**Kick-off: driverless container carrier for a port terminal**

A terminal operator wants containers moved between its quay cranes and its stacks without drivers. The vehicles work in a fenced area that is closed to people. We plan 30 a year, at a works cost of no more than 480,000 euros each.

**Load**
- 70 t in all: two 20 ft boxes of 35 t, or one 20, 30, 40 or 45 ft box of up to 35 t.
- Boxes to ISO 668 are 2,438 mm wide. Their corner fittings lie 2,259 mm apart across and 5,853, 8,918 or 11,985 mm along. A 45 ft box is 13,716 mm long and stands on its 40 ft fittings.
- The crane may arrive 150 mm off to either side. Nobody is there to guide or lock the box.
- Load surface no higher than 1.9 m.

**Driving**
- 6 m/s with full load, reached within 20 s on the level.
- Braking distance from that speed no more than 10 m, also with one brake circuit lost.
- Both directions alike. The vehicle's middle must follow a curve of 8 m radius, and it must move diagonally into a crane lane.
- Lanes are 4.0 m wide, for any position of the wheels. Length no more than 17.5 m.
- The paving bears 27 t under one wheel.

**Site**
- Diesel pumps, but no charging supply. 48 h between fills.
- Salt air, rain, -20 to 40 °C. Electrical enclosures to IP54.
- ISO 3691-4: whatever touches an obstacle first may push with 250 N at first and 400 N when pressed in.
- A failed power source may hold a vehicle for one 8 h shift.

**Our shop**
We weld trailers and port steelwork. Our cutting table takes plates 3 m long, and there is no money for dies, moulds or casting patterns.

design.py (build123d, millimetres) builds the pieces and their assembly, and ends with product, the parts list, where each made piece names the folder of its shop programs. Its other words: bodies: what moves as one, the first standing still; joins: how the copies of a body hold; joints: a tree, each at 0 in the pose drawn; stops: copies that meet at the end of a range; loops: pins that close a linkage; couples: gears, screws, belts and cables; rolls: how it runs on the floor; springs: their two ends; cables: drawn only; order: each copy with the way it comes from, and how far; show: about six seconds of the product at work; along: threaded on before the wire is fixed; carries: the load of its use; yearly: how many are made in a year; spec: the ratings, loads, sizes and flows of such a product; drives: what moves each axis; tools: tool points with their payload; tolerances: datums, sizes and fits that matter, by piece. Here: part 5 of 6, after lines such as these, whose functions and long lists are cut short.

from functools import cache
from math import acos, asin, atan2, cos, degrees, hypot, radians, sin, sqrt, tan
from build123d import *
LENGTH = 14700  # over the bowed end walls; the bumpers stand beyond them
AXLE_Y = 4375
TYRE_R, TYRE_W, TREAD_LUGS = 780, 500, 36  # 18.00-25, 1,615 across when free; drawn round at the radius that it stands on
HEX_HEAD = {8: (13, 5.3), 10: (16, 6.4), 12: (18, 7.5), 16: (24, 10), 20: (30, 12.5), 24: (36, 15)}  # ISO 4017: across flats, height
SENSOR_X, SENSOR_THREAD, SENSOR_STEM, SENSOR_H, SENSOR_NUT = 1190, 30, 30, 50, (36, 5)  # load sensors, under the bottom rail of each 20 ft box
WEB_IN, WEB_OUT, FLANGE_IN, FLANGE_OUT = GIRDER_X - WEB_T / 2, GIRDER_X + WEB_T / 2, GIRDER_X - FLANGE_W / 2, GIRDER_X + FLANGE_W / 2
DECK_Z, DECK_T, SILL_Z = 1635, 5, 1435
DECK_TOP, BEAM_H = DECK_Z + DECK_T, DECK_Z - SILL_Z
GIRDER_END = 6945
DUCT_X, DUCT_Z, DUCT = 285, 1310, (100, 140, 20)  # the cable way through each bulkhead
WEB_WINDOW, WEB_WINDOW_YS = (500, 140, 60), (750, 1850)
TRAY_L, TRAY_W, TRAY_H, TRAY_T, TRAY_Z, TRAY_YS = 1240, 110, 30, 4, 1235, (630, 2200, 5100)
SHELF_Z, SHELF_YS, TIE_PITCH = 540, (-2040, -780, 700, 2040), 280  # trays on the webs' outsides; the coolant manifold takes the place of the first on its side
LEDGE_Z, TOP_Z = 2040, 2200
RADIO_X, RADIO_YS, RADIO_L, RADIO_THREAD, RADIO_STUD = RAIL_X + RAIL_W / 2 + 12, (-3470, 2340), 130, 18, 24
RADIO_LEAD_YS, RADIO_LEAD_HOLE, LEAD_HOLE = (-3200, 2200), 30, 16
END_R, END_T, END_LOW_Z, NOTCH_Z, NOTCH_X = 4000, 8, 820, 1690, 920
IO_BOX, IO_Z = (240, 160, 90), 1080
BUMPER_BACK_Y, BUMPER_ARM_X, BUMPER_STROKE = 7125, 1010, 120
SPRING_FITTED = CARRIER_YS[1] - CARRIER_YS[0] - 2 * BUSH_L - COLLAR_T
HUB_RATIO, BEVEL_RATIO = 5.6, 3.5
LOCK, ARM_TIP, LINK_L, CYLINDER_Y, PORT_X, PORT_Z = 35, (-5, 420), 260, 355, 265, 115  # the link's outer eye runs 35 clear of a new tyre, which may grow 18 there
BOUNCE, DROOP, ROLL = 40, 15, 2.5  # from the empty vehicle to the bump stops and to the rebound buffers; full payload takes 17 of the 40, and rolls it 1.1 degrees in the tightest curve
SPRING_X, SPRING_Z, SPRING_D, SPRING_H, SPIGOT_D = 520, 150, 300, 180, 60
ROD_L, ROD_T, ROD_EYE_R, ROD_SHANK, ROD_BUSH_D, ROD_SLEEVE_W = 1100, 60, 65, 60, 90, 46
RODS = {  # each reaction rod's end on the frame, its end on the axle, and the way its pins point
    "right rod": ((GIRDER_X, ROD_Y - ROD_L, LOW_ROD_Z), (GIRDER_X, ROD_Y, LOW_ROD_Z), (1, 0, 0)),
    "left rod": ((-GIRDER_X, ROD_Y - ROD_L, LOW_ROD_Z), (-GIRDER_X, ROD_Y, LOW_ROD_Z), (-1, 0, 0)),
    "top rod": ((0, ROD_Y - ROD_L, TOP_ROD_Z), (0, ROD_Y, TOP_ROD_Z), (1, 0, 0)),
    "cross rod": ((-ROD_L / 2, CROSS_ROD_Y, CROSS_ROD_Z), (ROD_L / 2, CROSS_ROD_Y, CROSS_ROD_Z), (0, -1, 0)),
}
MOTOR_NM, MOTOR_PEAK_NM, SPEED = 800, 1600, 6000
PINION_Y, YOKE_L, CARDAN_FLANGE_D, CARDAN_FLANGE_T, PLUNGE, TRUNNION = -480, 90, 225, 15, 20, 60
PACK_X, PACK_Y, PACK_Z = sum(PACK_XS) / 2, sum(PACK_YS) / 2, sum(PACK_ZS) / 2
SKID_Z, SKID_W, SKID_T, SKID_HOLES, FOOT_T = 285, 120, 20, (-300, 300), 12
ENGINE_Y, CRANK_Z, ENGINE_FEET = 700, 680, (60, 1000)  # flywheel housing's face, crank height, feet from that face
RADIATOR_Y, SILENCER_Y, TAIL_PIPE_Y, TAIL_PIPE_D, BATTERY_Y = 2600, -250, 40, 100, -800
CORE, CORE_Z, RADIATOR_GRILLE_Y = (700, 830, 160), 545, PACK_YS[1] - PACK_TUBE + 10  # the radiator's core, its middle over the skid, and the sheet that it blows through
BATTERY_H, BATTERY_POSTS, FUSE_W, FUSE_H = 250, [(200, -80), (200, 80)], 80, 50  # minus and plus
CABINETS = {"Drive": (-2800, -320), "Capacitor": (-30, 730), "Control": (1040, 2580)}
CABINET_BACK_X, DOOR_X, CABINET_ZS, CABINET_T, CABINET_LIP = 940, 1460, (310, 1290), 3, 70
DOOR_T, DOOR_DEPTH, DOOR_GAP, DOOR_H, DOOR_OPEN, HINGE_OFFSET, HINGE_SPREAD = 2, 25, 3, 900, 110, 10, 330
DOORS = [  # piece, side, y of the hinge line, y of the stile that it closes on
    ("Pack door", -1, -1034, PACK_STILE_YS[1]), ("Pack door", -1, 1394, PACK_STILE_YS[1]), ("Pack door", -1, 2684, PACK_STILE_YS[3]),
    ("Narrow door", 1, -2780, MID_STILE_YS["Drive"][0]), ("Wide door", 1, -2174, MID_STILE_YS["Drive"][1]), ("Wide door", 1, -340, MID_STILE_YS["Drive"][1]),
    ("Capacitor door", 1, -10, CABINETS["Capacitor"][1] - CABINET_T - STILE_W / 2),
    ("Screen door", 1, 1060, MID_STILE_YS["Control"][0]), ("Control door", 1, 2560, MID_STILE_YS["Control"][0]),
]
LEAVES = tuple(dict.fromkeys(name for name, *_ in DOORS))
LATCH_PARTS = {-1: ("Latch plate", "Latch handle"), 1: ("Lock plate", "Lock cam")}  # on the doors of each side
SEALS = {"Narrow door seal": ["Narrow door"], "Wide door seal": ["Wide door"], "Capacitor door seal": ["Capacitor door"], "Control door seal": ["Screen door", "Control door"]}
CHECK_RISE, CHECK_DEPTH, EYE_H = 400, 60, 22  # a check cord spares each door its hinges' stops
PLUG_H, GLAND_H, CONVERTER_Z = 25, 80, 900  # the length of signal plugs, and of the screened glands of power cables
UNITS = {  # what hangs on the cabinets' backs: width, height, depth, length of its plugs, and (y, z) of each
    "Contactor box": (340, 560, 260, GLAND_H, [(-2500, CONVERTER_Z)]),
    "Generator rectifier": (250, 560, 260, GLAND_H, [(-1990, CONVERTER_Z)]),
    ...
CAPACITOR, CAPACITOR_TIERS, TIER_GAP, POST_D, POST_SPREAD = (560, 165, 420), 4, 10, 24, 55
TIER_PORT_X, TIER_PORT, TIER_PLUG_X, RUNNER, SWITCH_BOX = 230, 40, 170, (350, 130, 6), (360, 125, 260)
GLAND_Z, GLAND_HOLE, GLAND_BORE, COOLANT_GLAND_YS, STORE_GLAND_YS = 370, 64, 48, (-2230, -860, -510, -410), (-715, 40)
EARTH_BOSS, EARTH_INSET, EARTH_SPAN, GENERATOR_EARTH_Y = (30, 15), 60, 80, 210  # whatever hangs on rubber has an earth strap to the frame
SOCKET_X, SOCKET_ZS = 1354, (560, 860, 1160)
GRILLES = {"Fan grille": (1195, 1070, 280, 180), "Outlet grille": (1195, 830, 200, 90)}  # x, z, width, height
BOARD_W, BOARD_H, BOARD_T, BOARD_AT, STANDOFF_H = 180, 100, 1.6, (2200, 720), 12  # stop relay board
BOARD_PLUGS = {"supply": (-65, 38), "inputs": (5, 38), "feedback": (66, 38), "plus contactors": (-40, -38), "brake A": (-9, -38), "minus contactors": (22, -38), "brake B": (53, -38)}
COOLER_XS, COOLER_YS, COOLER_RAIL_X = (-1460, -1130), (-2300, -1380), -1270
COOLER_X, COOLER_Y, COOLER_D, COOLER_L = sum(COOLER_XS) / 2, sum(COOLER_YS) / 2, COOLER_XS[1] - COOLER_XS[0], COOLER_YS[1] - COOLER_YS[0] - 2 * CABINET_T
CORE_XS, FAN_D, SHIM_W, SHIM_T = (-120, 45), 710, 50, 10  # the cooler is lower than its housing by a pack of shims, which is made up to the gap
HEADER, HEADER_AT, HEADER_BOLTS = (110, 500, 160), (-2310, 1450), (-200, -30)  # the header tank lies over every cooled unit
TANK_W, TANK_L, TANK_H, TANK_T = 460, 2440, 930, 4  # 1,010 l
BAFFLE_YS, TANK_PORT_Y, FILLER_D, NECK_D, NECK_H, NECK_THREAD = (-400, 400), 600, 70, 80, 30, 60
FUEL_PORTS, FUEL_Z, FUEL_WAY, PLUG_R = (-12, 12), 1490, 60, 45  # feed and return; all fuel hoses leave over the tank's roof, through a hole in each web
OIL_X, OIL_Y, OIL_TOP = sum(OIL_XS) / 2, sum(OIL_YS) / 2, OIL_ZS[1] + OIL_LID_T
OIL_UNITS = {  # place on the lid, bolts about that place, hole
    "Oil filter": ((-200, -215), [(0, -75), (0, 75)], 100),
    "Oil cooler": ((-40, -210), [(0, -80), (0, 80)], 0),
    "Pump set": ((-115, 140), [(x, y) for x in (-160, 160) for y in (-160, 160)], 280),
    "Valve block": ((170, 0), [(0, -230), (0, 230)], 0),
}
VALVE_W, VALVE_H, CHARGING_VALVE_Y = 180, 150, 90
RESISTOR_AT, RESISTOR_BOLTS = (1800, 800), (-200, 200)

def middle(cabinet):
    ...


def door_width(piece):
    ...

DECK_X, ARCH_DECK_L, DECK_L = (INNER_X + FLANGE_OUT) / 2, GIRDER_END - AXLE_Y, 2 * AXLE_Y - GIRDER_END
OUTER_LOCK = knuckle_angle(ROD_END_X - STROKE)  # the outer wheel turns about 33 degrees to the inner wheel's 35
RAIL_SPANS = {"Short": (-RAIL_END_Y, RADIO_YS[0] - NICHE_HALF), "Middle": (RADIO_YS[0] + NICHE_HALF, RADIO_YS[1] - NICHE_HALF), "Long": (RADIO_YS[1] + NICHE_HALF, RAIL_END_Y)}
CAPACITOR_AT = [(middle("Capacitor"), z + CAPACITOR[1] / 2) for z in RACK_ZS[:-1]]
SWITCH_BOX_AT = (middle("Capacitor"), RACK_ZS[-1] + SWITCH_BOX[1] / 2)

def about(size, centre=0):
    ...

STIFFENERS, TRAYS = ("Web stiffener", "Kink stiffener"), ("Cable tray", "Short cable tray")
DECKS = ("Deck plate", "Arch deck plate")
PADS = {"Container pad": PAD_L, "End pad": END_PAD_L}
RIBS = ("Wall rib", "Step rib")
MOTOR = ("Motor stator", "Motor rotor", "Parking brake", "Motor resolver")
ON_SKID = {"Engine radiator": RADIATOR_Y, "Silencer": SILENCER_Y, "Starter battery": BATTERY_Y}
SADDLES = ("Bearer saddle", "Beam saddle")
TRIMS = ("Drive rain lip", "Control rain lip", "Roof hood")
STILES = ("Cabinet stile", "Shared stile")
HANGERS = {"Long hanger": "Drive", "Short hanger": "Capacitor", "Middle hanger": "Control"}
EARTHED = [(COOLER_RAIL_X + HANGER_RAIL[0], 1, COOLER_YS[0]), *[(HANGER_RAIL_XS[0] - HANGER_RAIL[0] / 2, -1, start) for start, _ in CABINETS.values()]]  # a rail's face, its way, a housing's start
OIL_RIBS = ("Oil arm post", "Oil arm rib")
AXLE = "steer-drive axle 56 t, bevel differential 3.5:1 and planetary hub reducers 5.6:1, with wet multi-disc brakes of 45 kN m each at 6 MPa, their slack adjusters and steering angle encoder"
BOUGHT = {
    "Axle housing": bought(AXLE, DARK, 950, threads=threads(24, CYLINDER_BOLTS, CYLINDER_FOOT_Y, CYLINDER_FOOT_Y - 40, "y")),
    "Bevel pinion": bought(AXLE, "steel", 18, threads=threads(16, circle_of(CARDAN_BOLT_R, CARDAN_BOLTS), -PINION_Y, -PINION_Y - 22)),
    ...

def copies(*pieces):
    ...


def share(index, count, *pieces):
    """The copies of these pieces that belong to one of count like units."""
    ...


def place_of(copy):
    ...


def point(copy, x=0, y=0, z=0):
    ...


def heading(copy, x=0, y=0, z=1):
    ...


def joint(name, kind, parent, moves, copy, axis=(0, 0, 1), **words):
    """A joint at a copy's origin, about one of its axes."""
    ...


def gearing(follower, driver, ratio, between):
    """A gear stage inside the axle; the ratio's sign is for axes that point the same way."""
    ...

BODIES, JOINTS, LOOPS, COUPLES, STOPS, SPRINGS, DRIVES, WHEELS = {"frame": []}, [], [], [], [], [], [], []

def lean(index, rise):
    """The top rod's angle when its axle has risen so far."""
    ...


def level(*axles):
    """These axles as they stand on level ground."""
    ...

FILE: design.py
def add_axle(index, end):
    """Suspension, steering, wheel ends and drive line of one axle."""
    n, axle, housing = index + 1, f"axle {end}", f"Axle housing-{index + 1}"
    BODIES[axle] = share(index, 2, "Axle housing", "Differential bearing", "Pinion bearing", "Kingpin", "Thrust bearing", "Encoder shaft", "Steering cylinder", "Cylinder bolt") + share(index, 2, "Rod pin", "Rod nut")[1::2]
    STOPS.extend({"joint": f"suspension {end}.lean", "at": lean(index, rise), "between": [housing, f"{piece}-{2 * n}"]} for rise, piece in ((BOUNCE, "Spring seat"), (-DROOP, "Rebound buffer")))
    SPRINGS.extend({"copy": spring, "from": ["frame", point(spring, z=SPRING_H)], "to": [axle, point(spring)]} for spring in share(index, 2, "Rubber spring"))
    for k, name in enumerate(RODS, len(RODS) * index):
        body, rod = f"{name} {end}", f"Reaction rod-{k + 1}"
        BODIES[body] = share(k, 2 * len(RODS), "Reaction rod", "Rod bush", "Rod circlip")  # a bush's inner sleeve stays with its fork
        if name == "top rod":
            JOINTS.append(joint(f"suspension {end}", "ball", "frame", body, rod, (1, 0, 0), range={"lean": sorted(lean(index, rise) for rise in (-DROOP, BOUNCE)), "turn": [-ROLL, ROLL]}, after=level(end)))
            JOINTS.append(joint(f"axle roll {end}", "ball", body, axle, f"Rod bush-{2 * k + 2}", (1, 0, 0), range={"turn": [-ROLL, ROLL]}, after=level(end)))
        else:
            JOINTS.append(joint(body, "ball", "frame", body, rod, (1, 0, 0), range={"tilt": [-3, 3], "lean": [-3, 3], "turn": [-3, 3]}))
            LOOPS.append({"between": [body, axle], "type": "ball", "at": point(rod, ROD_L), "axis": heading(rod)})

    piston = f"steering rod {end}"
    BODIES[piston] = [f"Piston rod-{n}", *share(index, 2, "Link pin", "Link nut", "Grease nipple")[::2]]
    JOINTS.append(joint(piston, "slide", axle, piston, f"Piston rod-{n}", (1, 0, 0)))
    for k, hand in enumerate(("right", "left"), 2 * index):
        knuckle, wheel, sun, link = (f"{hand} {part} {end}" for part in ("knuckle", "wheel", "sun shaft", "track link"))
        BODIES[knuckle] = share(k, 4, "Knuckle", "Kingpin bush", "Brake housing", "Brake piston", "Spindle nut", "Ring gear") + share(k, 4, "Link pin", "Link nut", "Grease nipple")[1::2]
        BODIES[wheel] = share(k, 4, "Wheel hub", "Inner wheel bearing", "Outer wheel bearing", "Hub seal", "Planet carrier", "Brake disc", "Rim", "Tyre", "Wheel bolt")
        BODIES[sun] = [f"Sun shaft-{k + 1}"]
        BODIES[link] = share(k, 4, "Track link", "Link bush", "Link circlip")
        if hand == "right":
            BODIES[knuckle].append(f"Steering encoder-{n}")
            JOINTS.append(joint(f"steering {end}", "hinge", axle, knuckle, f"Knuckle-{k + 1}", range=[-LOCK, round(OUTER_LOCK - 0.005, 2)]))
        else:
            JOINTS.append(joint(knuckle, "hinge", axle, knuckle, f"Knuckle-{k + 1}", (0, 0, -1)))
        JOINTS.append(joint(link, "hinge", piston, link, f"Track link-{k + 1}"))
        LOOPS.append({"between": [link, knuckle], "at": point(f"Track link-{k + 1}", LINK_L), "axis": [0, 0, 1]})
        way = (0, 0, 1 if hand == "right" else -1)
        JOINTS.append(joint(wheel, "hinge", knuckle, wheel, f"Tyre-{k + 1}", way, after=level(end)))
        JOINTS.append(joint(sun, "hinge", knuckle, sun, f"Tyre-{k + 1}", way))
        WHEELS.append([wheel, f"Tyre-{k + 1}"])

    differential, pinion, rotor, tube, spline, near_cross, far_cross = (f"{part} {end}" for part in ("differential", "pinion", "rotor", "cardan tube", "cardan spline", "axle cross", "motor cross"))
    right, left = 2 * n - 1, 2 * n
    BODIES.update({differential: [f"Differential-{n}"], pinion: [f"Bevel pinion-{n}", *share(right - 1, 4, "Cardan yoke", "Cardan bolt")], rotor: [f"Motor rotor-{n}", *share(left - 1, 4, "Cardan yoke", "Cardan bolt")],
                   tube: [f"Cardan tube-{n}"], spline: [f"Cardan spline-{n}"], near_cross: [f"Cardan cross-{right}"], far_cross: [f"Cardan cross-{left}"]})
    JOINTS.extend([
        joint(differential, "hinge", axle, differential, f"Differential-{n}"),
        joint(pinion, "hinge", axle, pinion, f"Pinion bearing-{right}"),
        joint(near_cross, "hinge", pinion, near_cross, f"Cardan cross-{right}", (1, 0, 0)),
        joint(tube, "hinge", near_cross, tube, f"Cardan tube-{n}", (1, 0, 0)),
        joint(spline, "slide", tube, spline, f"Cardan spline-{n}"),
        joint(far_cross, "hinge", spline, far_cross, f"Cardan spline-{n}", (1, 0, 0)),
        joint(rotor, "hinge", "frame", rotor, f"Motor rotor-{n}"),
    ])
    LOOPS.extend({"between": [far_cross, rotor], "at": point(f"Cardan cross-{left}", x), "axis": [1, 0, 0]} for x in (-TRUNNION, TRUNNION))
    COUPLES.extend([  # as it runs straight; in a curve the open differential lets the outer wheel run faster, and the two 1:1 stages are constant-velocity joints
        gearing(f"right sun shaft {end}", f"right wheel {end}", HUB_RATIO, [f"Sun shaft-{right}", f"Planet carrier-{right}"]),
        gearing(differential, f"right sun shaft {end}", 1, [f"Differential-{n}", f"Sun shaft-{right}"]),
        gearing(f"left sun shaft {end}", differential, 1, [f"Sun shaft-{left}", f"Differential-{n}"]),
        gearing(f"left wheel {end}", f"left sun shaft {end}", 1 / HUB_RATIO, [f"Planet carrier-{left}", f"Sun shaft-{left}"]),
        gearing(pinion, differential, BEVEL_RATIO, [f"Bevel pinion-{n}", f"Differential-{n}"]),
    ])
    DRIVES.extend([
        {"joint": f"right wheel {end}", "by": [f"Motor stator-{n}", f"Motor rotor-{n}"], "rated": round(MOTOR_NM * HUB_RATIO * BEVEL_RATIO * 0.9), "peak": round(MOTOR_PEAK_NM * HUB_RATIO * BEVEL_RATIO * 0.9),
         "speed": round(degrees(SPEED / TYRE_R)), "brake": True},  # the torque of the whole axle, which both its wheels share
        {"joint": f"steering {end}", "by": [f"Steering cylinder-{n}", f"Piston rod-{n}"], "rated": 60000, "peak": 66000, "speed": 20},  # 191 kN on a lever of 348 or more, and 93 l/min, for both wheels; the pump gives full speed to 60 bar
    ])


def add_bumper(index, end):
    body, first = f"bumper {end}", 2 * index + 1
    BODIES[body] = share(index, 2, *BUMPER, "Bumper buffer", "Bumper bolt", "Spring collar", "Collar bolt")
    JOINTS.append(joint(body, "slide", "frame", body, f"Spring collar-{first}", range=[0, BUMPER_STROKE]))
    STOPS.extend([{"joint": body, "at": 0, "between": [f"Spring collar-{first}", f"Guide bush-{2 * first}"]},
                  {"joint": body, "at": BUMPER_STROKE, "between": [f"Bumper buffer-{first}", f"Guide bush-{2 * first}"]}])
    SPRINGS.extend({"copy": spring, "from": ["frame", point(spring, z=SPRING_FITTED)], "to": [body, point(spring)]} for spring in share(index, 2, "Bumper spring"))


def lining(index):
    """What a door carries on its inside: the check cord's eye, and on a cabinet the seal."""
    return [f"Cord eye-{2 * index + 2}", *[seal for seal in copies(*SEALS) if point(seal) == point(DOOR_COPIES[index])]]


def add_door(index, leaf):
    body, latch, (latch_plate, handle) = f"door {index + 1}", f"latch {index + 1}", LATCH_COPIES[index]
    stile = min(copies("Pack stile", *STILES), key=lambda copy: (place_of(copy).position - place_of(handle).position).length)
    BODIES[body] = [leaf, *lining(index), latch_plate, *share(index, len(DOORS), "Hinge leaf", "Latch screw"), *(copies(*ON_SCREEN_DOOR) if leaf == "Screen door-1" else [])]
    BODIES[latch] = [handle]
    JOINTS.append(joint(body, "hinge", "frame", body, leaf, (0, -1, 0), range=[0, DOOR_OPEN], after={latch: 90}, holds_by=[handle, stile]))
    JOINTS.append(joint(latch, "hinge", body, latch, handle, range=[0, 90], holds_by=[handle, latch_plate]))


BUMPER = ("Bumper rib", "Bumper lug", "Bumper front lug", "Guide rod", "Bumper cheek", "Bumper face")
ON_SCREEN_DOOR = ("Touch screen", "Key panel", "Panel screw")
DOOR_COPIES = copies(*LEAVES)
LATCH_COPIES = [list(pair) for fixed, turning in LATCH_PARTS.values() for pair in zip(copies(fixed), copies(turning))]
for index, end in enumerate("AB"):
    add_axle(index, end)
    add_bumper(index, end)
for index, leaf in enumerate(DOOR_COPIES):
    add_door(index, leaf)


# ---- Joins
WEBS = ("Middle web", "Ramp web", "End web")
LOW_FLANGES = ("Belly flange", "Ramp flange", "Neck flange")
BEAMS = ("Cross beam", "Cross bearer")
BULKHEADS = ("Tank bulkhead", "Motor bulkhead", "Axle bulkhead", "Seat bulkhead")
INNER_WALLS = ("Middle inner wall", "Arch inner wall", "End inner wall")
SOFFITS = ("Soffit", "End soffit", "Arch liner")
SKINS = ("Middle skin", "Right arch skin", "Left arch skin", "Right end skin", "Left end skin")
TOP_RAILS = tuple(f"{which} top rail" for which in RAIL_SPANS)
END_WALLS = ("Right end wall", "Left end wall")
PANS, BACKS = (tuple(f"{cabinet} cabinet {part}" for cabinet in CABINETS) for part in ("pan", "back"))
CABINET_ENDS = ("Plain cabinet end", "Gland cabinet end", "Vented cabinet end")
WELDS = [  # MAG welds with low-hydrogen wire (MIG on the bumpers), wherever a piece on the left touches one on the right
    (WEBS, (*WEBS, *LOW_FLANGES, "Top flange", *BEAMS, *BULKHEADS, "End bulkhead", "Outrigger", "Seat knee", "Seat gusset", "Bulkhead rib", *STIFFENERS, *TRAYS, *OIL_RIBS)),
    (("Ramp flange",), ("Belly flange", "Neck flange", "Low rod lug", "Oil arm post")),
    (("Neck flange",), ("Spring seat", "Cross rod lug", "Antenna hanger", "Towing eye")),
    (("Antenna hanger",), ("Antenna rib",)),
    (("Top flange",), ("Top flange", *DECKS, "Axle bulkhead", "Seat gusset", *STIFFENERS, "Oil arm post")),
    (("Belly flange", "Neck flange"), (*BULKHEADS, "End bulkhead", "Outrigger", "Seat knee", "Seat gusset", *STIFFENERS, "Oil arm rib")),
    (DECKS, ("Pad seat", "End pad seat")),
    (("Spring seat",), ("Seat gusset",)),
    (("Motor bulkhead",), ("Top rod lug", "Bulkhead rib")),
    (("Pin keeper",), ("Low rod lug", "Top rod lug", "Cross rod lug")),
    (BEAMS, ("Top flange", *DECKS, *BULKHEADS, "Outrigger", "Seat knee", "Carrier gusset", *SADDLES, "Hanger rail", *INNER_WALLS)),
    (("Soffit",), ("Hanger rail", "Cooler rail")),
    (("End bulkhead",), ("Nose deck", "Towing eye", "Bumper carrier", "Carrier gusset", "Ladder plate", "Scanner hanger")),
    (("Bumper carrier",), ("Carrier gusset", "Carrier cheek")),

    (OIL_RIBS, ("Oil tank arm",)),
    (INNER_WALLS, (*INNER_WALLS, *SOFFITS, *DECKS, *RIBS, "Side guide", "End guide")),
    (SOFFITS, (*SOFFITS, *END_WALLS)),
    (("Side guide",), ("Side guide", "End guide", "Niche back")),
    (RIBS, (*SOFFITS, *TOP_RAILS, "Step pocket")),
    (("Rail end", "Niche back"), (*TOP_RAILS, *SKINS, "Niche back", *END_WALLS)),
    (SKINS, (*SKINS, *SOFFITS, *RIBS, "Step pocket", "Antenna boss", *TOP_RAILS, *END_WALLS)),
    (TOP_RAILS, ("Side guide", "Rail cap", "Corner cap")),
    (("Rail cap",), ("Grip rib",)),
    (("Ladder plate",), ("End soffit", "Outrigger", "Ladder edge")),
    (END_WALLS, (*END_WALLS, "Nose deck", "Corner cap", "Corner cheek", "Ladder plate")),
    (("Corner cheek", "End guide"), ("Nose deck", "Corner cap")),
    (("End guide",), (*DECKS, "Corner cheek")),
    (("Bumper rib",), ("Bumper lug", "Bumper front lug", "Bumper cheek", "Bumper face")),
    (("Bumper cheek",), ("Bumper lug", "Bumper front lug", "Bumper face")),
    (("Pack post",), ("Pack rail", "Pack tie", "Pack end sheet", "Radiator grille")),
    (("Pack rail",), ("Skid bar", "Pack sheet", "Pack stile")),
    (("Pack tie", "Pack post"), ("Pack ear",)),
    (SADDLES, ("Pack ledge",)),
    (PANS, (*BACKS, *CABINET_ENDS, *STILES, *HANGERS, *TRIMS)),
    ((*BACKS, *STILES, "Tray runner"), CABINET_ENDS),
    (("Hinge body",), ("Pack stile", *STILES)),
    (("Hinge leaf", "Cord eye"), LEAVES),
    (("Cord eye",), ("Pack rail", *PANS)),
    (("Cooler cheek",), ("Cooler pan", "Louvre slat", "Louvre jamb")),
    (("Cooler pan",), ("Short hanger",)),
    (("Earth boss",), (*PANS, "Cooler pan", "Hanger rail", "Cooler rail", "Middle web")),
    (("Tank shell",), ("Tank shell", "Tank end", "Tank baffle", "Tank neck", "Tank strap")),
    (("Oil tank trough", "Oil tank lid"), ("Oil tank end", "Oil tank port end", "Oil tank lid")),
    (("Oil tank trough", "Oil tank port end", "Filler bracket"), ("Tank neck", "Cover ring", "Hanger rail")),
]
SHAPES = {}  # each copy where it stands


def touching(first, second, seam):
    """The pairs of copies of these pieces that lie against each other, along more than the length of seam."""
    def meet(box_a, box_b):
        shared = [min(high_a, high_b) - max(low_a, low_b) for low_a, low_b, high_a, high_b in zip(box_a.min, box_b.min, box_a.max, box_b.max)]
        return min(shared) > -1 and max(shared) > seam

    left, right = ([(copy, shape, shape.bounding_box()) for copy, shape in SHAPES.items() if copy in pieces or copy.rpartition("-")[0] in pieces] for pieces in (first, second))
    pairs = [(a, b) for a, shape_a, box_a in left for b, shape_b, box_b in right if a != b and meet(box_a, box_b) and shape_a.distance_to(shape_b) < 0.15]
    return [(a, b) for a, b in pairs if a < b or (b, a) not in pairs]


def joins():
    pairs = [*[(*weld, "weld") for weld in WELDS], (("Sign panel", *SEALS), (*SKINS, *LEAVES), "glue"), (("Container",), tuple(PADS), "rests"),
             (("Bumper buffer", "Rebound buffer", "Radiator seal"), ("Bumper lug", "Rebound stop", "Radiator grille"), "glue"), (("Battery fuse", "Tail pipe"), ("Starter battery", "Silencer"), "clamp"),
             (("Link bush", "Rod bush", "Board standoff", "Unit stud"), ("Track link", "Reaction rod", *BACKS), "press"), (("Link circlip", "Rod circlip"), ("Track link", "Reaction rod"), "snap"),
             (("Lamp", "Cable grommet", "Stop lead grommet", "Radio lead grommet", "Cheek plug", *GRILLES), (*END_WALLS, *INNER_WALLS, *BACKS, *CABINET_ENDS, "Cooler cheek", "Corner cheek"), "snap")]
    return [[a, b, how] for first, second, how in pairs for a, b in touching(first, second, 25 if how == "weld" else 0)]


# ---- Order of assembly
UP, DOWN, OUT, IN, AHEAD, BEHIND = (0, 0, 1), (0, 0, -1), (1, 0, 0), (-1, 0, 0), (0, 1, 0), (0, -1, 0)


def outward(copy, way):
    """A way that is given for the +x, +y quarter of the vehicle, for the quarter where this copy stands."""
    x, y, _ = point(copy)
    return [-way[0] if x < 0 else way[0], -way[1] if y < 0 else way[1], way[2]]


def put(pieces, way, travel):
    """One step for each copy."""
    return [{"put": [copy], "from": outward(copy, way), "travel": travel} for copy in pieces]


def insert(pieces, travel):
    """Along their own z: one step for all that point the same way."""
    ways = {}
    for copy in pieces:
        ways.setdefault(tuple(heading(copy)), []).append(copy)
    return [{"put": same, "from": list(way), "travel": travel} for way, same in ways.items()]


def singly(pieces, travel):
    return [step for copy in pieces for step in insert([copy], travel)]


def round_corner(pieces, travel, *then):
    """Along their own z for the last stretch, after moves that are given for the +x, +y quarter."""
    return [{"put": [copy], "path": [heading(copy, z=travel), *[outward(copy, move) for move in then]]} for copy in pieces]


def group(name, steps, *path):
    return [{"group": name, "steps": steps}, {"put": [f"@{name}"], "path": [list(move) for move in path]}]


def within(span, side, *pieces):
    """The copies of these pieces on one side of the vehicle, between two values of y."""
    return [copy for copy in copies(*pieces) if span[0] - 1 <= point(copy)[1] <= span[1] + 1 and side * point(copy)[0] > 0]


def frame_steps():
    return [
        *put(copies(*LOW_FLANGES, *WEBS, *BULKHEADS, "Kink stiffener", "Bulkhead rib", *BEAMS), UP, 1200), *put(copies("Top rod lug"), AHEAD, 300),
        *[{"put": [tray], "from": heading(tray, *IN), "travel": 150} for tray in copies(*TRAYS)], *put(copies("Top flange"), UP, 200), *put(copies("End bulkhead", "Scanner hanger"), AHEAD, 200),
        *put(copies("Spring seat", "Low rod lug", "Cross rod lug", "Towing eye", "Antenna hanger", *SADDLES, "Bumper carrier"), DOWN, 300), *put(copies("Pack ledge"), BEHIND, 200),
        *put(copies("Outrigger", "Seat knee", "Seat gusset", "Web stiffener", *OIL_RIBS, "Oil tank arm", "Carrier gusset"), OUT, 1200), *put(copies("Antenna rib"), OUT, 150), *put(copies("Carrier cheek"), DOWN, 350), *singly(copies("Pin keeper"), 50),
        *put(copies(*DECKS, "Nose deck", "Pad seat", "End pad seat"), UP, 200), *put(copies(*INNER_WALLS, *SOFFITS, *RIBS, "Step pocket", *SKINS), OUT, 400), *put(copies("Hanger rail", "Cooler rail", "Antenna boss"), DOWN, 200),
        *put(copies(*TOP_RAILS, "Rail end", "Niche back"), UP, 200), *put(copies("Side guide"), (-1, 0, 1), 400), *put(copies("Ladder plate"), OUT, 200), *put(copies("Ladder edge"), IN, 150), *put(copies(*END_WALLS), AHEAD, 400),
        *put(copies("End guide", "Corner cheek"), (-1, 0, 0.2), 300), *put(copies("Corner cap", "Rail cap"), UP, 200), *put(copies("Grip rib"), OUT, 50), *singly(copies("Earth boss")[len(EARTHED):], 250),
        *singly(copies("Filler bracket") + copies("Tank neck")[-1:], 100),
    ]


def axle_steps(index):
    """Motor, axle, reaction rods and cardan shaft of one end."""
    housing, n = f"Axle housing-{index + 1}", index + 1
    links = [step for k in (2 * index, 2 * index + 1) for step in group(f"track link {k + 1}", [{"put": [f"Track link-{k + 1}"]}, {"put": share(k, 4, "Link bush"), "from": UP, "travel": 80},
                                                                                                 *insert(share(k, 4, "Link circlip"), 30)], outward(housing, (0, 250, 0)))]
    axle = [{"put": share(index, 2, *[piece for piece, what in BOUGHT.items() if what["bought"] == AXLE])},
            {"put": share(index, 2, "Steering cylinder", "Piston rod"), "from": outward(housing, AHEAD), "travel": 300}, *insert(share(index, 2, "Cylinder bolt"), 150),
            *links, *insert(share(index, 2, "Link pin"), 170), *insert(share(index, 2, "Link nut", "Grease nipple"), 50), *insert(share(index, 2, "Rubber spring"), 300)]
    rods = [step for k in range(4 * index, 4 * n) for step in group(f"reaction rod {k + 1}", [{"put": [f"Reaction rod-{k + 1}"]}, *insert(share(k, 8, "Rod bush"), 120), *insert(share(k, 8, "Rod circlip"), 40)],
                                                                   heading(housing, *ROD_WAYS[k % 4]))]
    stops = [step for k in (2 * n - 1, 2 * n) for step in group(f"rebound stop {k}", [{"put": [f"Rebound stop-{k}"]}, *put([f"Rebound buffer-{k}"], UP, 110)], (0, 0, -105))]
    return [
        {"put": share(index, 2, *MOTOR, "Motor bearing"), "path": [outward(housing, (0, -150, 0)), [0, 0, -700]]}, *insert(share(index, 2, "Motor bolt"), 70),
        *group(f"axle {n}", axle, (0, 0, -700)), *stops, *insert(share(index, 2, "Rebound bolt"), 160),
        *rods, *singly(share(index, 2, "Rod pin"), 165), *singly(share(index, 2, "Rod nut")[:-2], 45), *round_corner(share(index, 2, "Rod nut")[-2:], 38, (120, 0, 0), (0, 0, -600)),
        {"put": share(index, 2, "Cardan yoke", "Cardan cross", "Cardan tube", "Cardan spline"), "from": DOWN, "travel": 500}, *singly(share(index, 2, "Cardan bolt"), 400),
    ]


def bumper_steps(index):
    """Each spring is threaded on its rod at its free length, through the carrier's rear leg; the rear bearing follows it onto the rod and presses it home with 120 N."""
    def own(*pieces):
        return share(index, 2, *pieces)

    def bushes(which):
        return [step for k in range(4 * index + which, 4 * index + 4, 2) for step in (*insert(share(k, 8, "Guide bush"), 220), *insert(share(k, 8, "Bush bolt"), 40))]

    bottom, top = own("Bumper rib")
    beam = [{"put": [bottom]}, *put([*own("Bumper lug", "Bumper front lug"), top], UP, 300), *put(own("Bumper cheek"), OUT, 100), *put(own("Bumper face"), AHEAD, 300), *insert(own("Bumper buffer"), 60)]
    return [*bushes(1), *insert(own("Bumper switch"), 90), *put(own("Spring collar"), DOWN, 300), *put(own("Guide rod"), AHEAD, 950), *insert(own("Collar bolt"), 40),
            *insert(own("Bumper spring"), 810), *bushes(0), *group(f"bumper {index + 1}", beam, outward(top, (0, 300, 0))), *round_corner(own("Bumper bolt"), 50, (-300, 0, 0), (0, 0, -400))]


def door_steps(indices):
    # Hinges and eyes are welded on before painting, and seals and units then go in with the doors open; here each door is hung last
    steps = []
    for index in indices:
        leaf = DOOR_COPIES[index]
        hinges = [{"put": [f"Hinge body-{k}", f"Hinge leaf-{k}"], "from": heading(leaf), "travel": 60} for k in range(3 * index + 1, 3 * index + 4)]
        panels = [*insert(copies("Touch screen", "Key panel"), 40), *insert(copies("Panel screw"), 30)] if leaf == "Screen door-1" else []
        inside = [{"put": [copy], "from": heading(leaf, *DOWN), "travel": 60} for copy in lining(index)]
        steps += [{"put": [f"Cord eye-{2 * index + 1}"], "path": [[0, 0, -100], heading(leaf, z=150)]}, *hinges, *group(f"leaf {index + 1}", [{"put": [leaf]}, *inside, *panels], heading(leaf, z=80)),
                  {"put": LATCH_COPIES[index], "path": [heading(leaf, -20, 0, 0), heading(leaf, z=60)]}, *insert(share(index, len(DOORS), "Latch screw"), 20)]
    return steps


def cabinet_steps(cabinet):
    def own(*pieces):
        return within(CABINETS[cabinet], 1, *pieces)
    floor, roof = own(*PANS)
    back = group(f"{cabinet.lower()} back", [{"put": own(*BACKS)}, {"put": own("Unit stud", "Board standoff"), "from": IN, "travel": 40}], (0, 0, 200))
    steps = [{"put": [floor]}, *back, *put([*own(*STILES), roof], UP, 200),
             *[{"put": [end], "from": AHEAD if point(end)[1] > middle(cabinet) else BEHIND, "travel": 100} for end in own(*CABINET_ENDS)],
             *[{"put": [runner], "path": [[30, middle(cabinet) - point(runner)[1], 0], [0, 0, 20], [600, 0, 0]]} for runner in own("Tray runner")],
             *put(own(*TRIMS[:2]), OUT, 100), *put(own("Roof hood", *HANGERS) + own("Earth boss")[:1] + own("Earth screw")[:1], UP, 100), *insert(own("Cable grommet", *GRILLES), 60),
             *singly(own(*UNITS, "Stop relay board", "Capacitor tier", "Capacitor switch box"), 600), *insert(own("Board screw", "Unit nut"), 30),
             *door_steps([index for index, leaf in enumerate(DOOR_COPIES) if leaf in own(*LEAVES)])]
    return group(f"{cabinet.lower()} cabinet", steps, (0, 0, -150), (700, 0, 0))


def pack_steps():
    posts, ties, rails = copies("Pack post"), copies("Pack tie"), copies("Pack rail")
    engine = [{"put": copies("Diesel engine", "Air filter")}, *insert(copies("Generator"), 400), *singly(copies("Bell bolt"), 50)]
    steps = [{"put": posts[:1]}, *put([*rails[:2], posts[1], *ties, *posts[2:], *rails[2:]], IN, 200), *put(copies("Skid bar"), UP, 200),
             *put(copies("Pack sheet")[:2], DOWN, 100), *put(copies("Pack sheet")[2:], UP, 100), *put(copies("Pack end sheet", "Radiator grille", "Pack ear"), AHEAD, 100), *put(copies("Pack stile"), OUT, 100),
             *insert(copies("Engine mount", "Radiator seal"), 40), *group("generator set", engine, (0, 0, 20), (1000, 0, 0)),
             *[{"put": [unit], "path": [[0, -15, 20], [1000, 0, 0]]} for unit in copies(*ON_SKID)], *singly(copies("Skid bolt", "Battery fuse"), 40),
             *put(copies("Tail pipe"), DOWN, 200), *door_steps(range(3))]
    return [*group("power pack", steps, (-1100, 0, 0)), *insert(copies("Pack bolt"), 50)]


def tank_steps():
    (floor, roof), necks, plugs, bolts = copies("Tank shell"), copies("Tank neck"), copies("Drain plug"), iter(copies("Lid bolt"))
    fuel = [{"put": [floor]}, *put([*copies("Tank baffle"), roof], (-1, 0, 1), 700), *put(copies("Tank end"), AHEAD, 100), *put(copies("Tank strap"), DOWN, 100),
            *insert(necks[1:-1], 40), *insert(plugs[1:], 40), *insert(copies("Tank outlet", "Fill valve"), TANK_H + NECK_H)]
    units = [step for unit, (_, holes, _) in OIL_UNITS.items() for step in (*insert(copies(unit), 450), *insert([next(bolts) for _ in holes], 40))]
    oil = [{"put": copies("Oil tank trough")}, *put(copies("Oil tank end", "Oil tank port end", "Oil tank lid"), UP, 500), *singly([necks[0], "Cover ring-1", plugs[0], "Cleaning cover-1"], 40),
           *insert(copies("Hatch bolt"), 40), *units, *singly(copies("Accumulator", "Brake accumulator"), 40)]
    return [*group("fuel tank", fuel, (0, 0, -1200)), *insert(copies("Tank bolt", "Filler coupling"), 70), *group("hydraulic unit", oil, (0, 0, -200), (-1100, 0, 0)), *insert(copies("Oil tank bolt"), 40)]


def cooler_steps():
    steps = [{"put": copies("Cooler pan")[:1]}, *put([*copies("Cooler cheek", "Louvre slat", "Louvre jamb"), *copies("Cooler pan")[1:]], OUT, 400), *put([*within(COOLER_YS, -1, "Short hanger"), "Earth boss-1", "Earth screw-1"], UP, 100),
             *put(copies("Drive cooler", "Cooler shim"), IN, 350), *insert(copies("Cooler bolt") + within(COOLER_YS, -1, "Cable grommet"), 40)]
    return group("cooler", steps, (0, 0, -150), (-500, 0, 0))


ROD_WAYS = [(0, 0, -300), (0, 0, -300), (0, 0, 700), (-200, 0, 40)]
ORDER = [
    *frame_steps(), *insert(copies("Brake resistor", "Coolant manifold"), 200), *insert(copies("Resistor bolt", "Manifold bolt"), 40),
    {"put": copies("Header tank"), "path": [[15, 0, 0], [0, 0, -1300]]}, *insert(copies("Header bolt"), 400), *axle_steps(0), *axle_steps(1), *tank_steps(),
    *insert(copies("Load sensor"), 100), *insert(copies("Sensor nut"), 100),  # while there is still room under the deck
    *insert(copies("Cabinet mount"), 30), *cooler_steps(), *[step for cabinet in CABINETS for step in cabinet_steps(cabinet)],
    *round_corner(within(COOLER_YS, -1, "Hanger bolt")[2:] + within(COOLER_YS, -1, "Earth screw")[1:], 40, (0, 1000, 0)),
    *singly(within(COOLER_YS, -1, "Hanger bolt")[:2] + within(about(LENGTH), 1, "Hanger bolt") + copies("Earth screw")[-len(EARTHED):], 250), *singly(copies("Catch screw"), 250), *pack_steps(),
    *bumper_steps(0), *bumper_steps(1), *insert(copies("Remote IO box"), 120), *insert(copies("Ground scanner"), 120), *insert(copies("IO screw"), 40), *put(copies("Obstacle scanner"), BEHIND, 100),
    *insert(copies("Lamp", "Marker lamp", "Radio antenna", "Stop lead grommet", "Radio lead grommet", "Cheek plug"), 200),
    *[step for k in range(4) for step in insert(share(k, 4, "Stop button box", "Emergency stop button"), 100)],
    *insert(copies("Wall screw")[:-8], 35), *insert(copies("Wall screw")[-8:], 150),  # the marker lamps' screws come up behind the ladders
    *put(copies("Transponder antenna"), DOWN, 200), *insert(copies("Antenna bolt"), 40), *put(copies("Sign panel"), OUT, 50),
    *insert(copies(*PADS, "Deck cover"), 100), *insert(copies("Pad bolt", "Cover bolt"), 50),
    *[step for k in range(4) for step in insert(share(k, 4, "Rim", "Tyre"), 600)], *insert(copies("Wheel bolt"), 180), *insert(copies("Container"), 600),
]


# ---- Cables and hoses
# Their plugs, lugs and ferrules, the ties in the trays and the edge strip in webs and bulkheads are left out
POWER, LEAD, PLUS, EARTH, HOSE, CABLE_BEND = "#ff7a00 rubber", "black rubber", "red rubber", "#7fae2a rubber", "#1c1c1c rubber", 4  # bend radius in diameters
INSIDE_X, PACK_GAP_X, IO_Y = CABINET_BACK_X + CABINET_T, -440, GIRDER_END - IO_BOX[2] / 2
OVER_Z, WINDOW_EDGE_Y, LOOM_DROP_Y = DUCT_Z + 40, WEB_WINDOW_YS[1] - 190, 6400
HOSE_WINDOW_Y, CRANKCASE_X, COOLANT_X, PUMP_CABLE_X = -WEB_WINDOW_YS[1] - 50, PACK_X + 200, 1120, -550
LANES, OVER_SHELF_Z, CORE_X, CORE_Y, MOTOR_PORT_YS = (-23, 3, 22, 34), SHELF_Z + 90, COOLER_X + CORE_XS[1], COOLER_Y + 390, (2450, 2600)
BRAKE_HOSE_D = 20  # SAE 100R17, DN 12, 210 bar, of the kind that bends to R 70; the oil is a low-temperature ISO VG 32, 550 mm2/s at most at -20 C
BRAKE_HOSE_Z, BRAKE_BED_X, BRAKE_BED_Z, BRAKE_NEST = DUCT_Z - 30, DUCT_X + 3, TRAY_Z - 5, 16  # they come in under the steering hoses, and nest one over the other in the tray's outer corner
BRAKE_LEAD_BED = (DUCT_X - 12, TRAY_Z)  # parking brake B's lead passes inboard of them
BRAKE_TURN_X, BRAKE_LOOP_X, BRAKE_LOOP_Y, BRAKE_LOOP_Z = 490, 790, AXLE_Y - 125, 1600  # from its last clamp under the deck, each loop swings between spring seat and tyre
ENCODER_LOOP_X, ENCODER_LOOP_Y = 600, AXLE_Y + 140  # from a clip on the seat gusset, the lead arches over to the encoder's angled plug
CONTACTORS, RECTIFIER, INVERTER_B, INVERTER_A, AUXILIARY, CHOPPER, LOW_VOLTAGE, FUSES, NAVIGATION, GYRO, CONTROLLER, SAFETY = (
    (y, z, *size) for *size, spots in UNITS.values() for y, z in spots)


def cable(d, finish, *corners, loop=()):
    """Runs on the frame from corner to corner and takes each in an arc; loop holds the points that it then hangs on to, on a body that moves."""
    corners = [Vector(*corner) for corner in corners]
    ways = [(b - a).normalized() for a, b in zip(corners, corners[1:])]
    through = [(corners[0], ways[0])]
    for corner, before, after in zip(corners[1:], ways, ways[1:]):
        setback = CABLE_BEND * d * tan(radians(max(before.get_angle(after), 30)) / 2)
        through += [(corner - before * setback, before), (corner + after * setback, after)]
    through.append((corners[-1], ways[-1]))
    return {"d": d, "finish": finish, "through": [*[["frame", [round(v, 1) for v in at], [round(v, 4) for v in way]] for at, way in through], *loop]}


def hung(body, copy, at, way):
    return [body, point(copy, *at), heading(copy, *way)]


def socket(unit, down_to, aside=0, out=None):
    """Out of a unit's plug or gland, so far out from the cabinet's back, and straight down."""
    y, z, _, height, depth, plug_h = unit
    return [(INSIDE_X + (out or depth - 45), y + aside, level) for level in (z - height / 2 - plug_h, down_to)]


def front(unit, z, aside=0):
    """Out of a plug on a unit's lid."""
    return [(x, unit[0] + aside, z) for x in (INSIDE_X + unit[4], SOCKET_X)]


def riser(unit, x, z, aside=0, rise=0, out=None):
    """From a unit's socket through the grommet under it, and up to z behind the cabinet."""
    return [*socket(unit, GLAND_Z + rise, aside, out), (x, unit[0] + aside, GLAND_Z + rise), (x, unit[0] + aside, z)]


def tray(side, lane, start, end, z=DUCT_Z, bed=(DUCT_X, TRAY_Z), end_z=None):
    """Down into a girder's tray at start, along it, and up out of it at end."""
    x, ramp = side * (bed[0] + LANES[lane % 4]), 250 if end > start else -250
    low = bed[1] + 24 + 26 * (lane // 4)
    return [(x, start, z), (x, start + ramp, low), (x, end - ramp, low), (x, end, end_z or z)]


def shelf(side, lane, start, end):
    """Likewise in the trays on a web's outside."""
    return tray(side, lane, start, end, OVER_SHELF_Z, (WEB_OUT + TRAY_W / 2, SHELF_Z))


def on_tier(tier, aside, rise=0):
    """A point before a capacitor tray's front."""
    y, z = CAPACITOR_AT[tier]
    return Vector(SOCKET_X, y + aside, z + rise)


def capacitor_cables():
    """The string's links, and its ends to the switch box above it. Only fused and switched cables leave the cabinet, by its back, and run inboard to the converter."""
    def post(tier, way, toward):
        centre = on_tier(tier, way * POST_SPREAD)
        return centre + (toward - centre).normalized() * POST_D / 2

    def to_box(tier, way):
        bend, z = on_tier(tier, 125 * way, 35), box_z + 20
        return cable(20, POWER, post(tier, way, bend), bend, (SOCKET_X, bend.Y, z), (INSIDE_X + SWITCH_BOX[2], bend.Y, z))

    def to_converter(way):
        x, z, lane = INSIDE_X + 160 + 25 * way, box_z + 11 * way, 810 + 15 * way
        return cable(20, POWER, (x, box_y - SWITCH_BOX[0] / 2, z), (x, store_y, z), (lane, store_y, z), *riser(CHOPPER, lane, z, converter_y - CHOPPER[0] - 11 * way, out=230 + 25 * way)[::-1])

    (box_y, box_z), (converter_y, store_y), mid = SWITCH_BOX_AT, STORE_GLAND_YS, SOCKET_ZS[1]
    gaps = [on_tier(tier, 0, (CAPACITOR[1] + TIER_GAP) / 2) for tier in range(CAPACITOR_TIERS - 1)]
    return [to_box(0, -1), to_box(-1, 1), to_converter(-1), to_converter(1), *[cable(20, POWER, post(tier, 1, gap), post(tier + 1, -1, gap)) for tier, gap in enumerate(gaps)],
            # The monitors: from tray to tray, and their interlock to the converter
            *[cable(6, LEAD, on_tier(tier, TIER_PLUG_X, TIER_PORT / 2), on_tier(tier + 1, TIER_PLUG_X, -TIER_PORT / 2)) for tier in range(len(gaps))],
            cable(16, LEAD, *front(CHOPPER, mid), (SOCKET_X, 0, mid), (SOCKET_X - 60, box_y - CAPACITOR[0] / 2, mid))]


def drive_cables():
    link, pump_y = (CHOPPER, AUXILIARY, INVERTER_A, INVERTER_B, RECTIFIER), point("Pump set-1", y=-220)[1]
    (_, box_y, box_z), (_, resolver_y, _) = point("Motor stator-1", 0, 310, -440), point("Motor resolver-1", z=-785)
    return [
        # DC link: a plus and a minus from the contactor box to each converter; the glands stand staggered, 40 apart or more
        *[cable(20, POWER, *socket(CONTACTORS, z, start - 40 * (lane % 2), 40 + 20 * lane), *socket(unit, z, end, 40 + 20 * lane)[::-1])
          for lane, unit in enumerate(link) for z, start, end in ((450, 110, -75), (428, 30, -35))],
        # Generator, motors B and A, and their resolvers
        cable(34, POWER, *riser(RECTIFIER, 780, 1000), (500, -WINDOW_EDGE_Y, 1000), (500, -WINDOW_EDGE_Y, DUCT_Z), (PACK_GAP_X, -WINDOW_EDGE_Y, DUCT_Z), *shelf(-1, 4, -1200, 340), (-690, 340, OVER_SHELF_Z)),
        cable(34, POWER, *riser(INVERTER_B, 700, DUCT_Z, 6), (0, INVERTER_B[0] + 6, DUCT_Z), (0, -box_y, DUCT_Z), (0, -box_y, box_z)),
        cable(34, POWER, *riser(INVERTER_A, 700, DUCT_Z, 6), (700, -750, DUCT_Z), *tray(1, 1, -750, box_y), (0, box_y, DUCT_Z), (0, box_y, box_z)),
        cable(8, LEAD, *riser(INVERTER_B, 740, OVER_Z, -16, -7, 175), (60, INVERTER_B[0] - 16, OVER_Z), (60, -resolver_y, 1100), (0, -resolver_y, 950), (0, -resolver_y, TYRE_R + 55)),
        cable(8, LEAD, *riser(INVERTER_A, 740, OVER_Z, -16, -7, 175), (740, -700, OVER_Z), *tray(1, 3, -700, resolver_y, OVER_Z), (0, resolver_y, OVER_Z), (0, resolver_y, TYRE_R + 55)),
        # Hydraulic pump, cooler, brake resistor, and the feed of the 24 V converter
        cable(20, POWER, *riser(AUXILIARY, 620, 1355, -10), (620, -1690, 1355), (PUMP_CABLE_X, -1690, 1355), (PUMP_CABLE_X, pump_y, 1355), (-850, pump_y, 1355)),
        cable(12, POWER, *riser(AUXILIARY, 580, OVER_Z, 10, out=110), (580, -1650, OVER_Z), (-410, -1650, OVER_Z), (-410, CORE_Y, OVER_Z), (-1100, CORE_Y, 1000), (CORE_X, CORE_Y, 1000)),
        cable(24, POWER, *riser(CHOPPER, 700, OVER_SHELF_Z), *shelf(1, 0, CHOPPER[0], 1150), (440, 1400, RESISTOR_AT[1]), (440, RESISTOR_AT[0] - 260, RESISTOR_AT[1])),
        cable(12, POWER, *riser(CONTACTORS, 860, OVER_SHELF_Z, -10), *shelf(1, 2, CONTACTORS[0] - 10, LOW_VOLTAGE[0] - 14), *riser(LOW_VOLTAGE, 860, OVER_SHELF_Z, -14)[::-1]),
    ]


def earth_straps():
    """From the cooler, each cabinet and the generator to the frame."""
    heads = [point(screw, z=HEX_HEAD[8][1]) for screw in copies("Earth screw")]
    return [*[cable(10, EARTH, roof, (*roof[:2], rail[2]), rail) for roof, rail in zip(heads, heads[len(EARTHED):-1])],
            cable(12, EARTH, *[(PACK_X + x, GENERATOR_EARTH_Y, CRANK_Z) for x in (230, 350)], (PACK_GAP_X - 60, *heads[-1][1:]), heads[-1])]


def check_cords():
    """Each hangs in a bight behind its shut door, and comes taut just before the hinges' stops; the bight is drawn as fixed"""
    def cord(index, width):
        lintel, leaf = f"Cord eye-{2 * index + 1}", f"Cord eye-{2 * index + 2}"
        drop = width / 2 * sin(radians(DOOR_OPEN / 2))
        return cable(5, LEAD, *[point(lintel, x, 0, z) for x, z in ((0, EYE_H), (0, drop), (50, drop), (50, drop - 30))], loop=[hung(f"door {index + 1}", leaf, (0, 0, EYE_H), DOWN)])
    return [cord(index, door_width(name)) for index, (name, *_) in enumerate(DOORS)]


def terminal(plug, z, aside=0, out=70):
    """From a plug on the stop relay board, and up or down to z."""
    u, v = BOARD_PLUGS[plug]
    return [point("Stop relay board-1", u + aside, *at) for at in ((v, 14), (v, out), (z - BOARD_AT[1], out))]


def supply_cables():
    """The 24 V rail to the fuse box, and one fused feed of 2 x 2.5 mm2 from there to each unit."""
    def top(unit, out):
        y, z, _, height, *_ = unit
        return [(INSIDE_X + out, y, level) for level in (z + height / 2, CABINET_ZS[1] - 40)]

    board_x, low = INSIDE_X + 70, SOCKET_ZS[0]
    return [
        *[cable(12, finish, *front(LOW_VOLTAGE, 800, aside), *front(FUSES, 1050, aside)[::-1]) for finish, aside in ((PLUS, 30), (LEAD, 70))],
        *[cable(10, LEAD, *top(FUSES, out), *top(unit, out)[::-1]) for unit, out in ((NAVIGATION, 25), (CONTROLLER, 40), (SAFETY, 55))],
        cable(10, LEAD, *top(FUSES, 70), (board_x, BOARD_AT[0] - 25, CABINET_ZS[1] - 40), (board_x, BOARD_AT[0] - 25, 900), *terminal("supply", 830)[::-1]),
        cable(10, LEAD, *socket(FUSES, 930, 60), (INSIDE_X + 45, 1480, 930), (INSIDE_X + 45, 1480, 560), *socket(GYRO, 560, -15)[::-1]),
        cable(10, LEAD, *front(FUSES, 1050, -90), (SOCKET_X, FUSES[0] - 90, low), (SOCKET_X, 700, low), on_tier(1, CAPACITOR[0] / 2, -45) - (60, 0, 0)),
    ]


def command_cables():
    """What commands and stops the drives."""
    def stop_line(plug, aside, x):
        return [*terminal(plug, GLAND_Z), point("Stop relay board-1", aside, GLAND_Z - BOARD_AT[1], 10), (x, board_y + aside, GLAND_Z)]

    def to_drives(d, start, lane, end):
        return cable(d, LEAD, *start, *shelf(1, lane, start[-1][1], end[-1][1]), *end[::-1])

    chain = (CONTACTORS, RECTIFIER, INVERTER_B, INVERTER_A, AUXILIARY, CHOPPER)
    brake_y, board_y, box_y = point("Parking brake-1", z=-700)[1], BOARD_AT[0], SWITCH_BOX_AT[0] + SWITCH_BOX[0] / 2
    poles = (("plus contactors", -1), ("minus contactors", 1))
    return [
        # Drive bus (24 V, CAN and enable) from the vehicle controller, looped through every converter
        to_drives(10, riser(CONTROLLER, 880, OVER_SHELF_Z, -6, -13, 65), 4, riser(CONTACTORS, 885, OVER_SHELF_Z, -4, 14, 170)),
        *[cable(10, LEAD, *front(a, 1080, 60), *front(b, 1080, -60)[::-1]) for a, b in zip(chain, chain[1:])],
        # Safe torque off, two channels, from the safety controller to each traction inverter
        *[to_drives(7, riser(SAFETY, 840, OVER_SHELF_Z, aside, -16, 85), lane, riser(inverter, 840, OVER_SHELF_Z, -16, 7, 145)) for inverter, lane, aside in ((INVERTER_A, 5, -5), (INVERTER_B, 6, 5))],
        # From the relay board, each on a lead of its own: both main contactors, both capacitor contactors and both parking brakes
        *[to_drives(8, [*stop_line(plug, 10 * way - 5, 820), (820, board_y + 10 * way - 5, OVER_SHELF_Z)], 5 + 2 * way, riser(CONTACTORS, 810 + 10 * way, OVER_SHELF_Z, 10, 6 * way, 190 - 15 * way)) for plug, way in poles],
        *[cable(8, LEAD, *terminal(plug, z, 8, SOCKET_X - CABINET_BACK_X - STANDOFF_H), (SOCKET_X, box_y + 90, z), (INSIDE_X + 160, box_y + 90, z), (INSIDE_X + 160, box_y, z))
          for plug, way in poles for z in [SOCKET_ZS[2] + 10 * way]],
        cable(8, LEAD, *stop_line("brake A", -5, 760), (760, 1950, OVER_Z), (0, 1950, OVER_Z), (0, brake_y, 1200), (0, brake_y, TYRE_R + 165)),
        cable(8, LEAD, *stop_line("brake B", 15, 780), (780, 1700, OVER_Z), *tray(-1, 5, 1700, -brake_y, OVER_Z, BRAKE_LEAD_BED), (-60, -brake_y, OVER_Z), (0, -brake_y, 1100), (0, -brake_y, TYRE_R + 165)),
        # From the safety controller to the wheel brakes' valves
        cable(10, LEAD, *riser(SAFETY, 660, 900, 0, 15, 35), (660, 1980, OVER_Z), *tray(-1, 5, 1980, HOSE_WINDOW_Y - 170, OVER_Z), *valve_plug(-170, -460)[::-1]),
    ]


def control_cables():
    nav_y, loft, mid = NAVIGATION[0], SILL_Z + BEAM_H / 2, SOCKET_ZS[1]
    radios = [(side, lead, y) for side in (1, -1) for lead, y in zip(RADIO_LEAD_YS, RADIO_YS)]
    door = f"door {DOOR_COPIES.index('Screen door-1') + 1}"
    return [
        # Inside the control cabinet: capacitor monitors, CAN, relay board, fan, screen and keys
        cable(12, LEAD, (SOCKET_X - 60, middle("Capacitor") + CAPACITOR[0] / 2, mid), (SOCKET_X, 700, mid), (SOCKET_X, 1100, mid), (SOCKET_X - 60, 1200, mid), (SOCKET_X - 60, CONTROLLER[0], 1010), front(CONTROLLER, 1010)[0]),
        *[cable(7, LEAD, *socket(a, z, start), *socket(b, z, end)[::-1]) for a, start, b, end, z in ((NAVIGATION, 30, GYRO, 0, 580), (GYRO, 15, CONTROLLER, -50, 560), (CONTROLLER, 50, SAFETY, -40, 870))],
        *[cable(8, LEAD, *socket(SAFETY, z, aside), *terminal(plug, z)[::-1]) for plug, aside, z in (("inputs", -25, 855), ("feedback", 30, 835))],
        cable(6, LEAD, *socket(SAFETY, 900, 54), (1195, 2480, 900), point("Fan grille-1", z=-100), point("Fan grille-1", z=-1)),
        cable(8, LEAD, *socket(NAVIGATION, 500, -30), (1400, nav_y - 30, 500), (1400, 1270, 500),
              loop=[hung(door, "Touch screen-1", at, way) for at, way in (((-215, 0, -55), OUT), ((-40, 0, -55), OUT), ((0, 0, 0), UP))]),
        cable(8, LEAD, *socket(CONTROLLER, 880, -25), (1370, 1700, 880), (1370, 1700, 1270), (1370, 1200, 1270),
              loop=[hung(door, "Key panel-1", at, way) for at, way in (((-235, 0, -55), OUT), ((-40, 0, -55), OUT), ((0, 0, 0), UP))]),
        # Engine, steering valves, oil and coolant level, fuel valve and level, load sensors, remote I/O boxes and radio antennas
        cable(12, LEAD, *riser(CONTROLLER, 640, OVER_Z, 10), (PACK_GAP_X, CONTROLLER[0] + 10, OVER_Z), (PACK_GAP_X, 1500, 900), (PACK_X + 140, 1500, 900)),
        cable(12, LEAD, *riser(CONTROLLER, 640, OVER_Z, -10), *tray(-1, 6, CONTROLLER[0] - 10, HOSE_WINDOW_Y, OVER_Z), *valve_plug(0, -490)[::-1]),
        cable(7, LEAD, *[point("Valve block-1", -75, 0, z) for z in (VALVE_H, 360)], *[point("Oil filter-1", z=z) for z in (360, 90)]),
        cable(7, LEAD, *[point("Valve block-1", -70, 190, z) for z in (VALVE_H, loft - OIL_TOP)], (point("Valve block-1", -70)[0], HEADER_AT[0], loft), (HEADER[0] / 2 - SENSOR_X, HEADER_AT[0], loft)),
        cable(7, LEAD, *riser(CONTROLLER, 560, 1400, 6, -13, 65), (560, 1000, 1400), (560, TANK_PORT_Y, FUEL_Z), (PLUG_R, TANK_PORT_Y, FUEL_Z)),
        *[cable(7, LEAD, *riser(CONTROLLER, 600 + 5 * way, 1400, 5 * way, 14, 28), (600 + 5 * way, y, 1400), (700, y, loft), (SENSOR_X, y, loft), (SENSOR_X, y, DECK_TOP - SENSOR_STEM))
          for way, y in zip((-1, 1), about(DECK_L))],
        *[cable(16, LEAD, *riser(SAFETY, 700, 900, 10 * way), (700, 1850 + 30 * way, DUCT_Z), *tray(-1, 4, 1850 + 30 * way, LOOM_DROP_Y * way), (-40, LOOM_DROP_Y * way, DUCT_Z), (-40, LOOM_DROP_Y * way, END_LOW_Z),
                (-40, (IO_Y + 20) * way, END_LOW_Z), (-40, (IO_Y + 20) * way, IO_Z - IO_BOX[1] / 2 - PLUG_H)) for way in (1, -1)],
        *[cable(6, LEAD, *riser(NAVIGATION, 800, 1300, 8 * k - 12)[:-1], (800, 1750 + 10 * k, 1365), (side * (430 + 10 * k), 1750 + 10 * k, 1365), (side * (430 + 10 * k), lead, 1410), (side * 700, lead, loft),
                (side * RADIO_X, lead, loft), (side * RADIO_X, y, loft), (side * RADIO_X, y, LEDGE_Z - RADIO_STUD)) for k, (side, lead, y) in enumerate(radios)],
    ]

def pack_lines():
    """Battery leads, fan leads, fuel feed and return, radiator hoses and the exhaust's flexible pipe."""
    (x, minus_y, top), (_, plus_y, _) = (point("Starter battery-1", *post, BATTERY_H) for post in BATTERY_POSTS)
    fan_y, fan_z, core_y, drop_x = RADIATOR_Y - 200, SKID_Z + CORE_Z, RADIATOR_Y - CORE[2] / 2, PACK_GAP_X - 55
    return [
        *[cable(12, finish, *riser(LOW_VOLTAGE, 660, 1000, aside), (660, WINDOW_EDGE_Y + aside, DUCT_Z), (PACK_GAP_X, WINDOW_EDGE_Y + aside, DUCT_Z), *shelf(-1, lane, 1600 + aside, y), (x + 140, y, top + 12), (x + reach, y, top + 12))
          for finish, aside, lane, y, reach in ((PLUS, 0, 7, plus_y, FUSE_W / 2), (LEAD, 14, 6, minus_y, 10))],
        cable(16, PLUS, (x, plus_y, top + FUSE_H), (x, plus_y, 660), (-1370, plus_y, 660), (-1370, 960, 620), (-1290, 960, 620)),
        cable(16, LEAD, (x, minus_y, top + 22), (x, minus_y, 820), (-640, minus_y, 820), (-640, 620, 820), (-640, 900, 640), (CRANKCASE_X, 900, 640)),
        cable(20, PLUS, (x - FUSE_W / 2, plus_y, top + 25), (-1390, plus_y, top + 25), (-1390, fan_y - 300, top + 25), (PACK_X, fan_y - 150, fan_z), (PACK_X, fan_y, fan_z)),
        cable(20, LEAD, (x - 10, minus_y, top + 12), (-1270, minus_y, top + 12), (-1390, minus_y, top - 5), (-1390, fan_y - 300, top - 5), (PACK_X, fan_y - 150, fan_z - 30), (PACK_X, fan_y, fan_z - 30)),
        *[cable(12, HOSE, (2 - PLUG_R, TANK_PORT_Y + y, FUEL_Z), (drop_x, TANK_PORT_Y + y, FUEL_Z), (drop_x, 1000 + y, 1000), (drop_x, 1000 + y, 620), (CRANKCASE_X, 1000 + y, 620))
          for y in FUEL_PORTS],
        cable(45, HOSE, (PACK_X, 1800, 980), (PACK_X, 1900, 980), (-1270, fan_y - 80, 1170), (-1270, core_y, 1170)),
        cable(45, HOSE, (-830, 1730, 600), (-830, 1900, 600), (-710, fan_y - 80, 490), (-710, core_y, 490)),
        cable(80, "stainless steel", (-735, 1140, 940), (-735, 420, 940), (PACK_X, 160, 1005), (PACK_X, 10, 1005)),
    ]


def valve_port(aside, row, up_to=DUCT_Z):
    """Out of the valve block's end, up, and along the girder to its place in the web's window."""
    x, y, z = point("Valve block-1", -aside / 2, 200, 50 + 60 * row)
    return [(x, y, z), (x, y + 140 - 35 * row, z), (x, y + 140 - 35 * row, up_to), (x, HOSE_WINDOW_Y + aside, up_to)]


def valve_plug(aside, lane_x):
    """Likewise for a lead, out of the block's side."""
    x, y, z = point("Valve block-1", VALVE_W / 2, -aside, 90)
    return [(x, y, z), (lane_x, y, z), (lane_x, y, OVER_Z), (lane_x, HOSE_WINDOW_Y + aside, OVER_Z)]
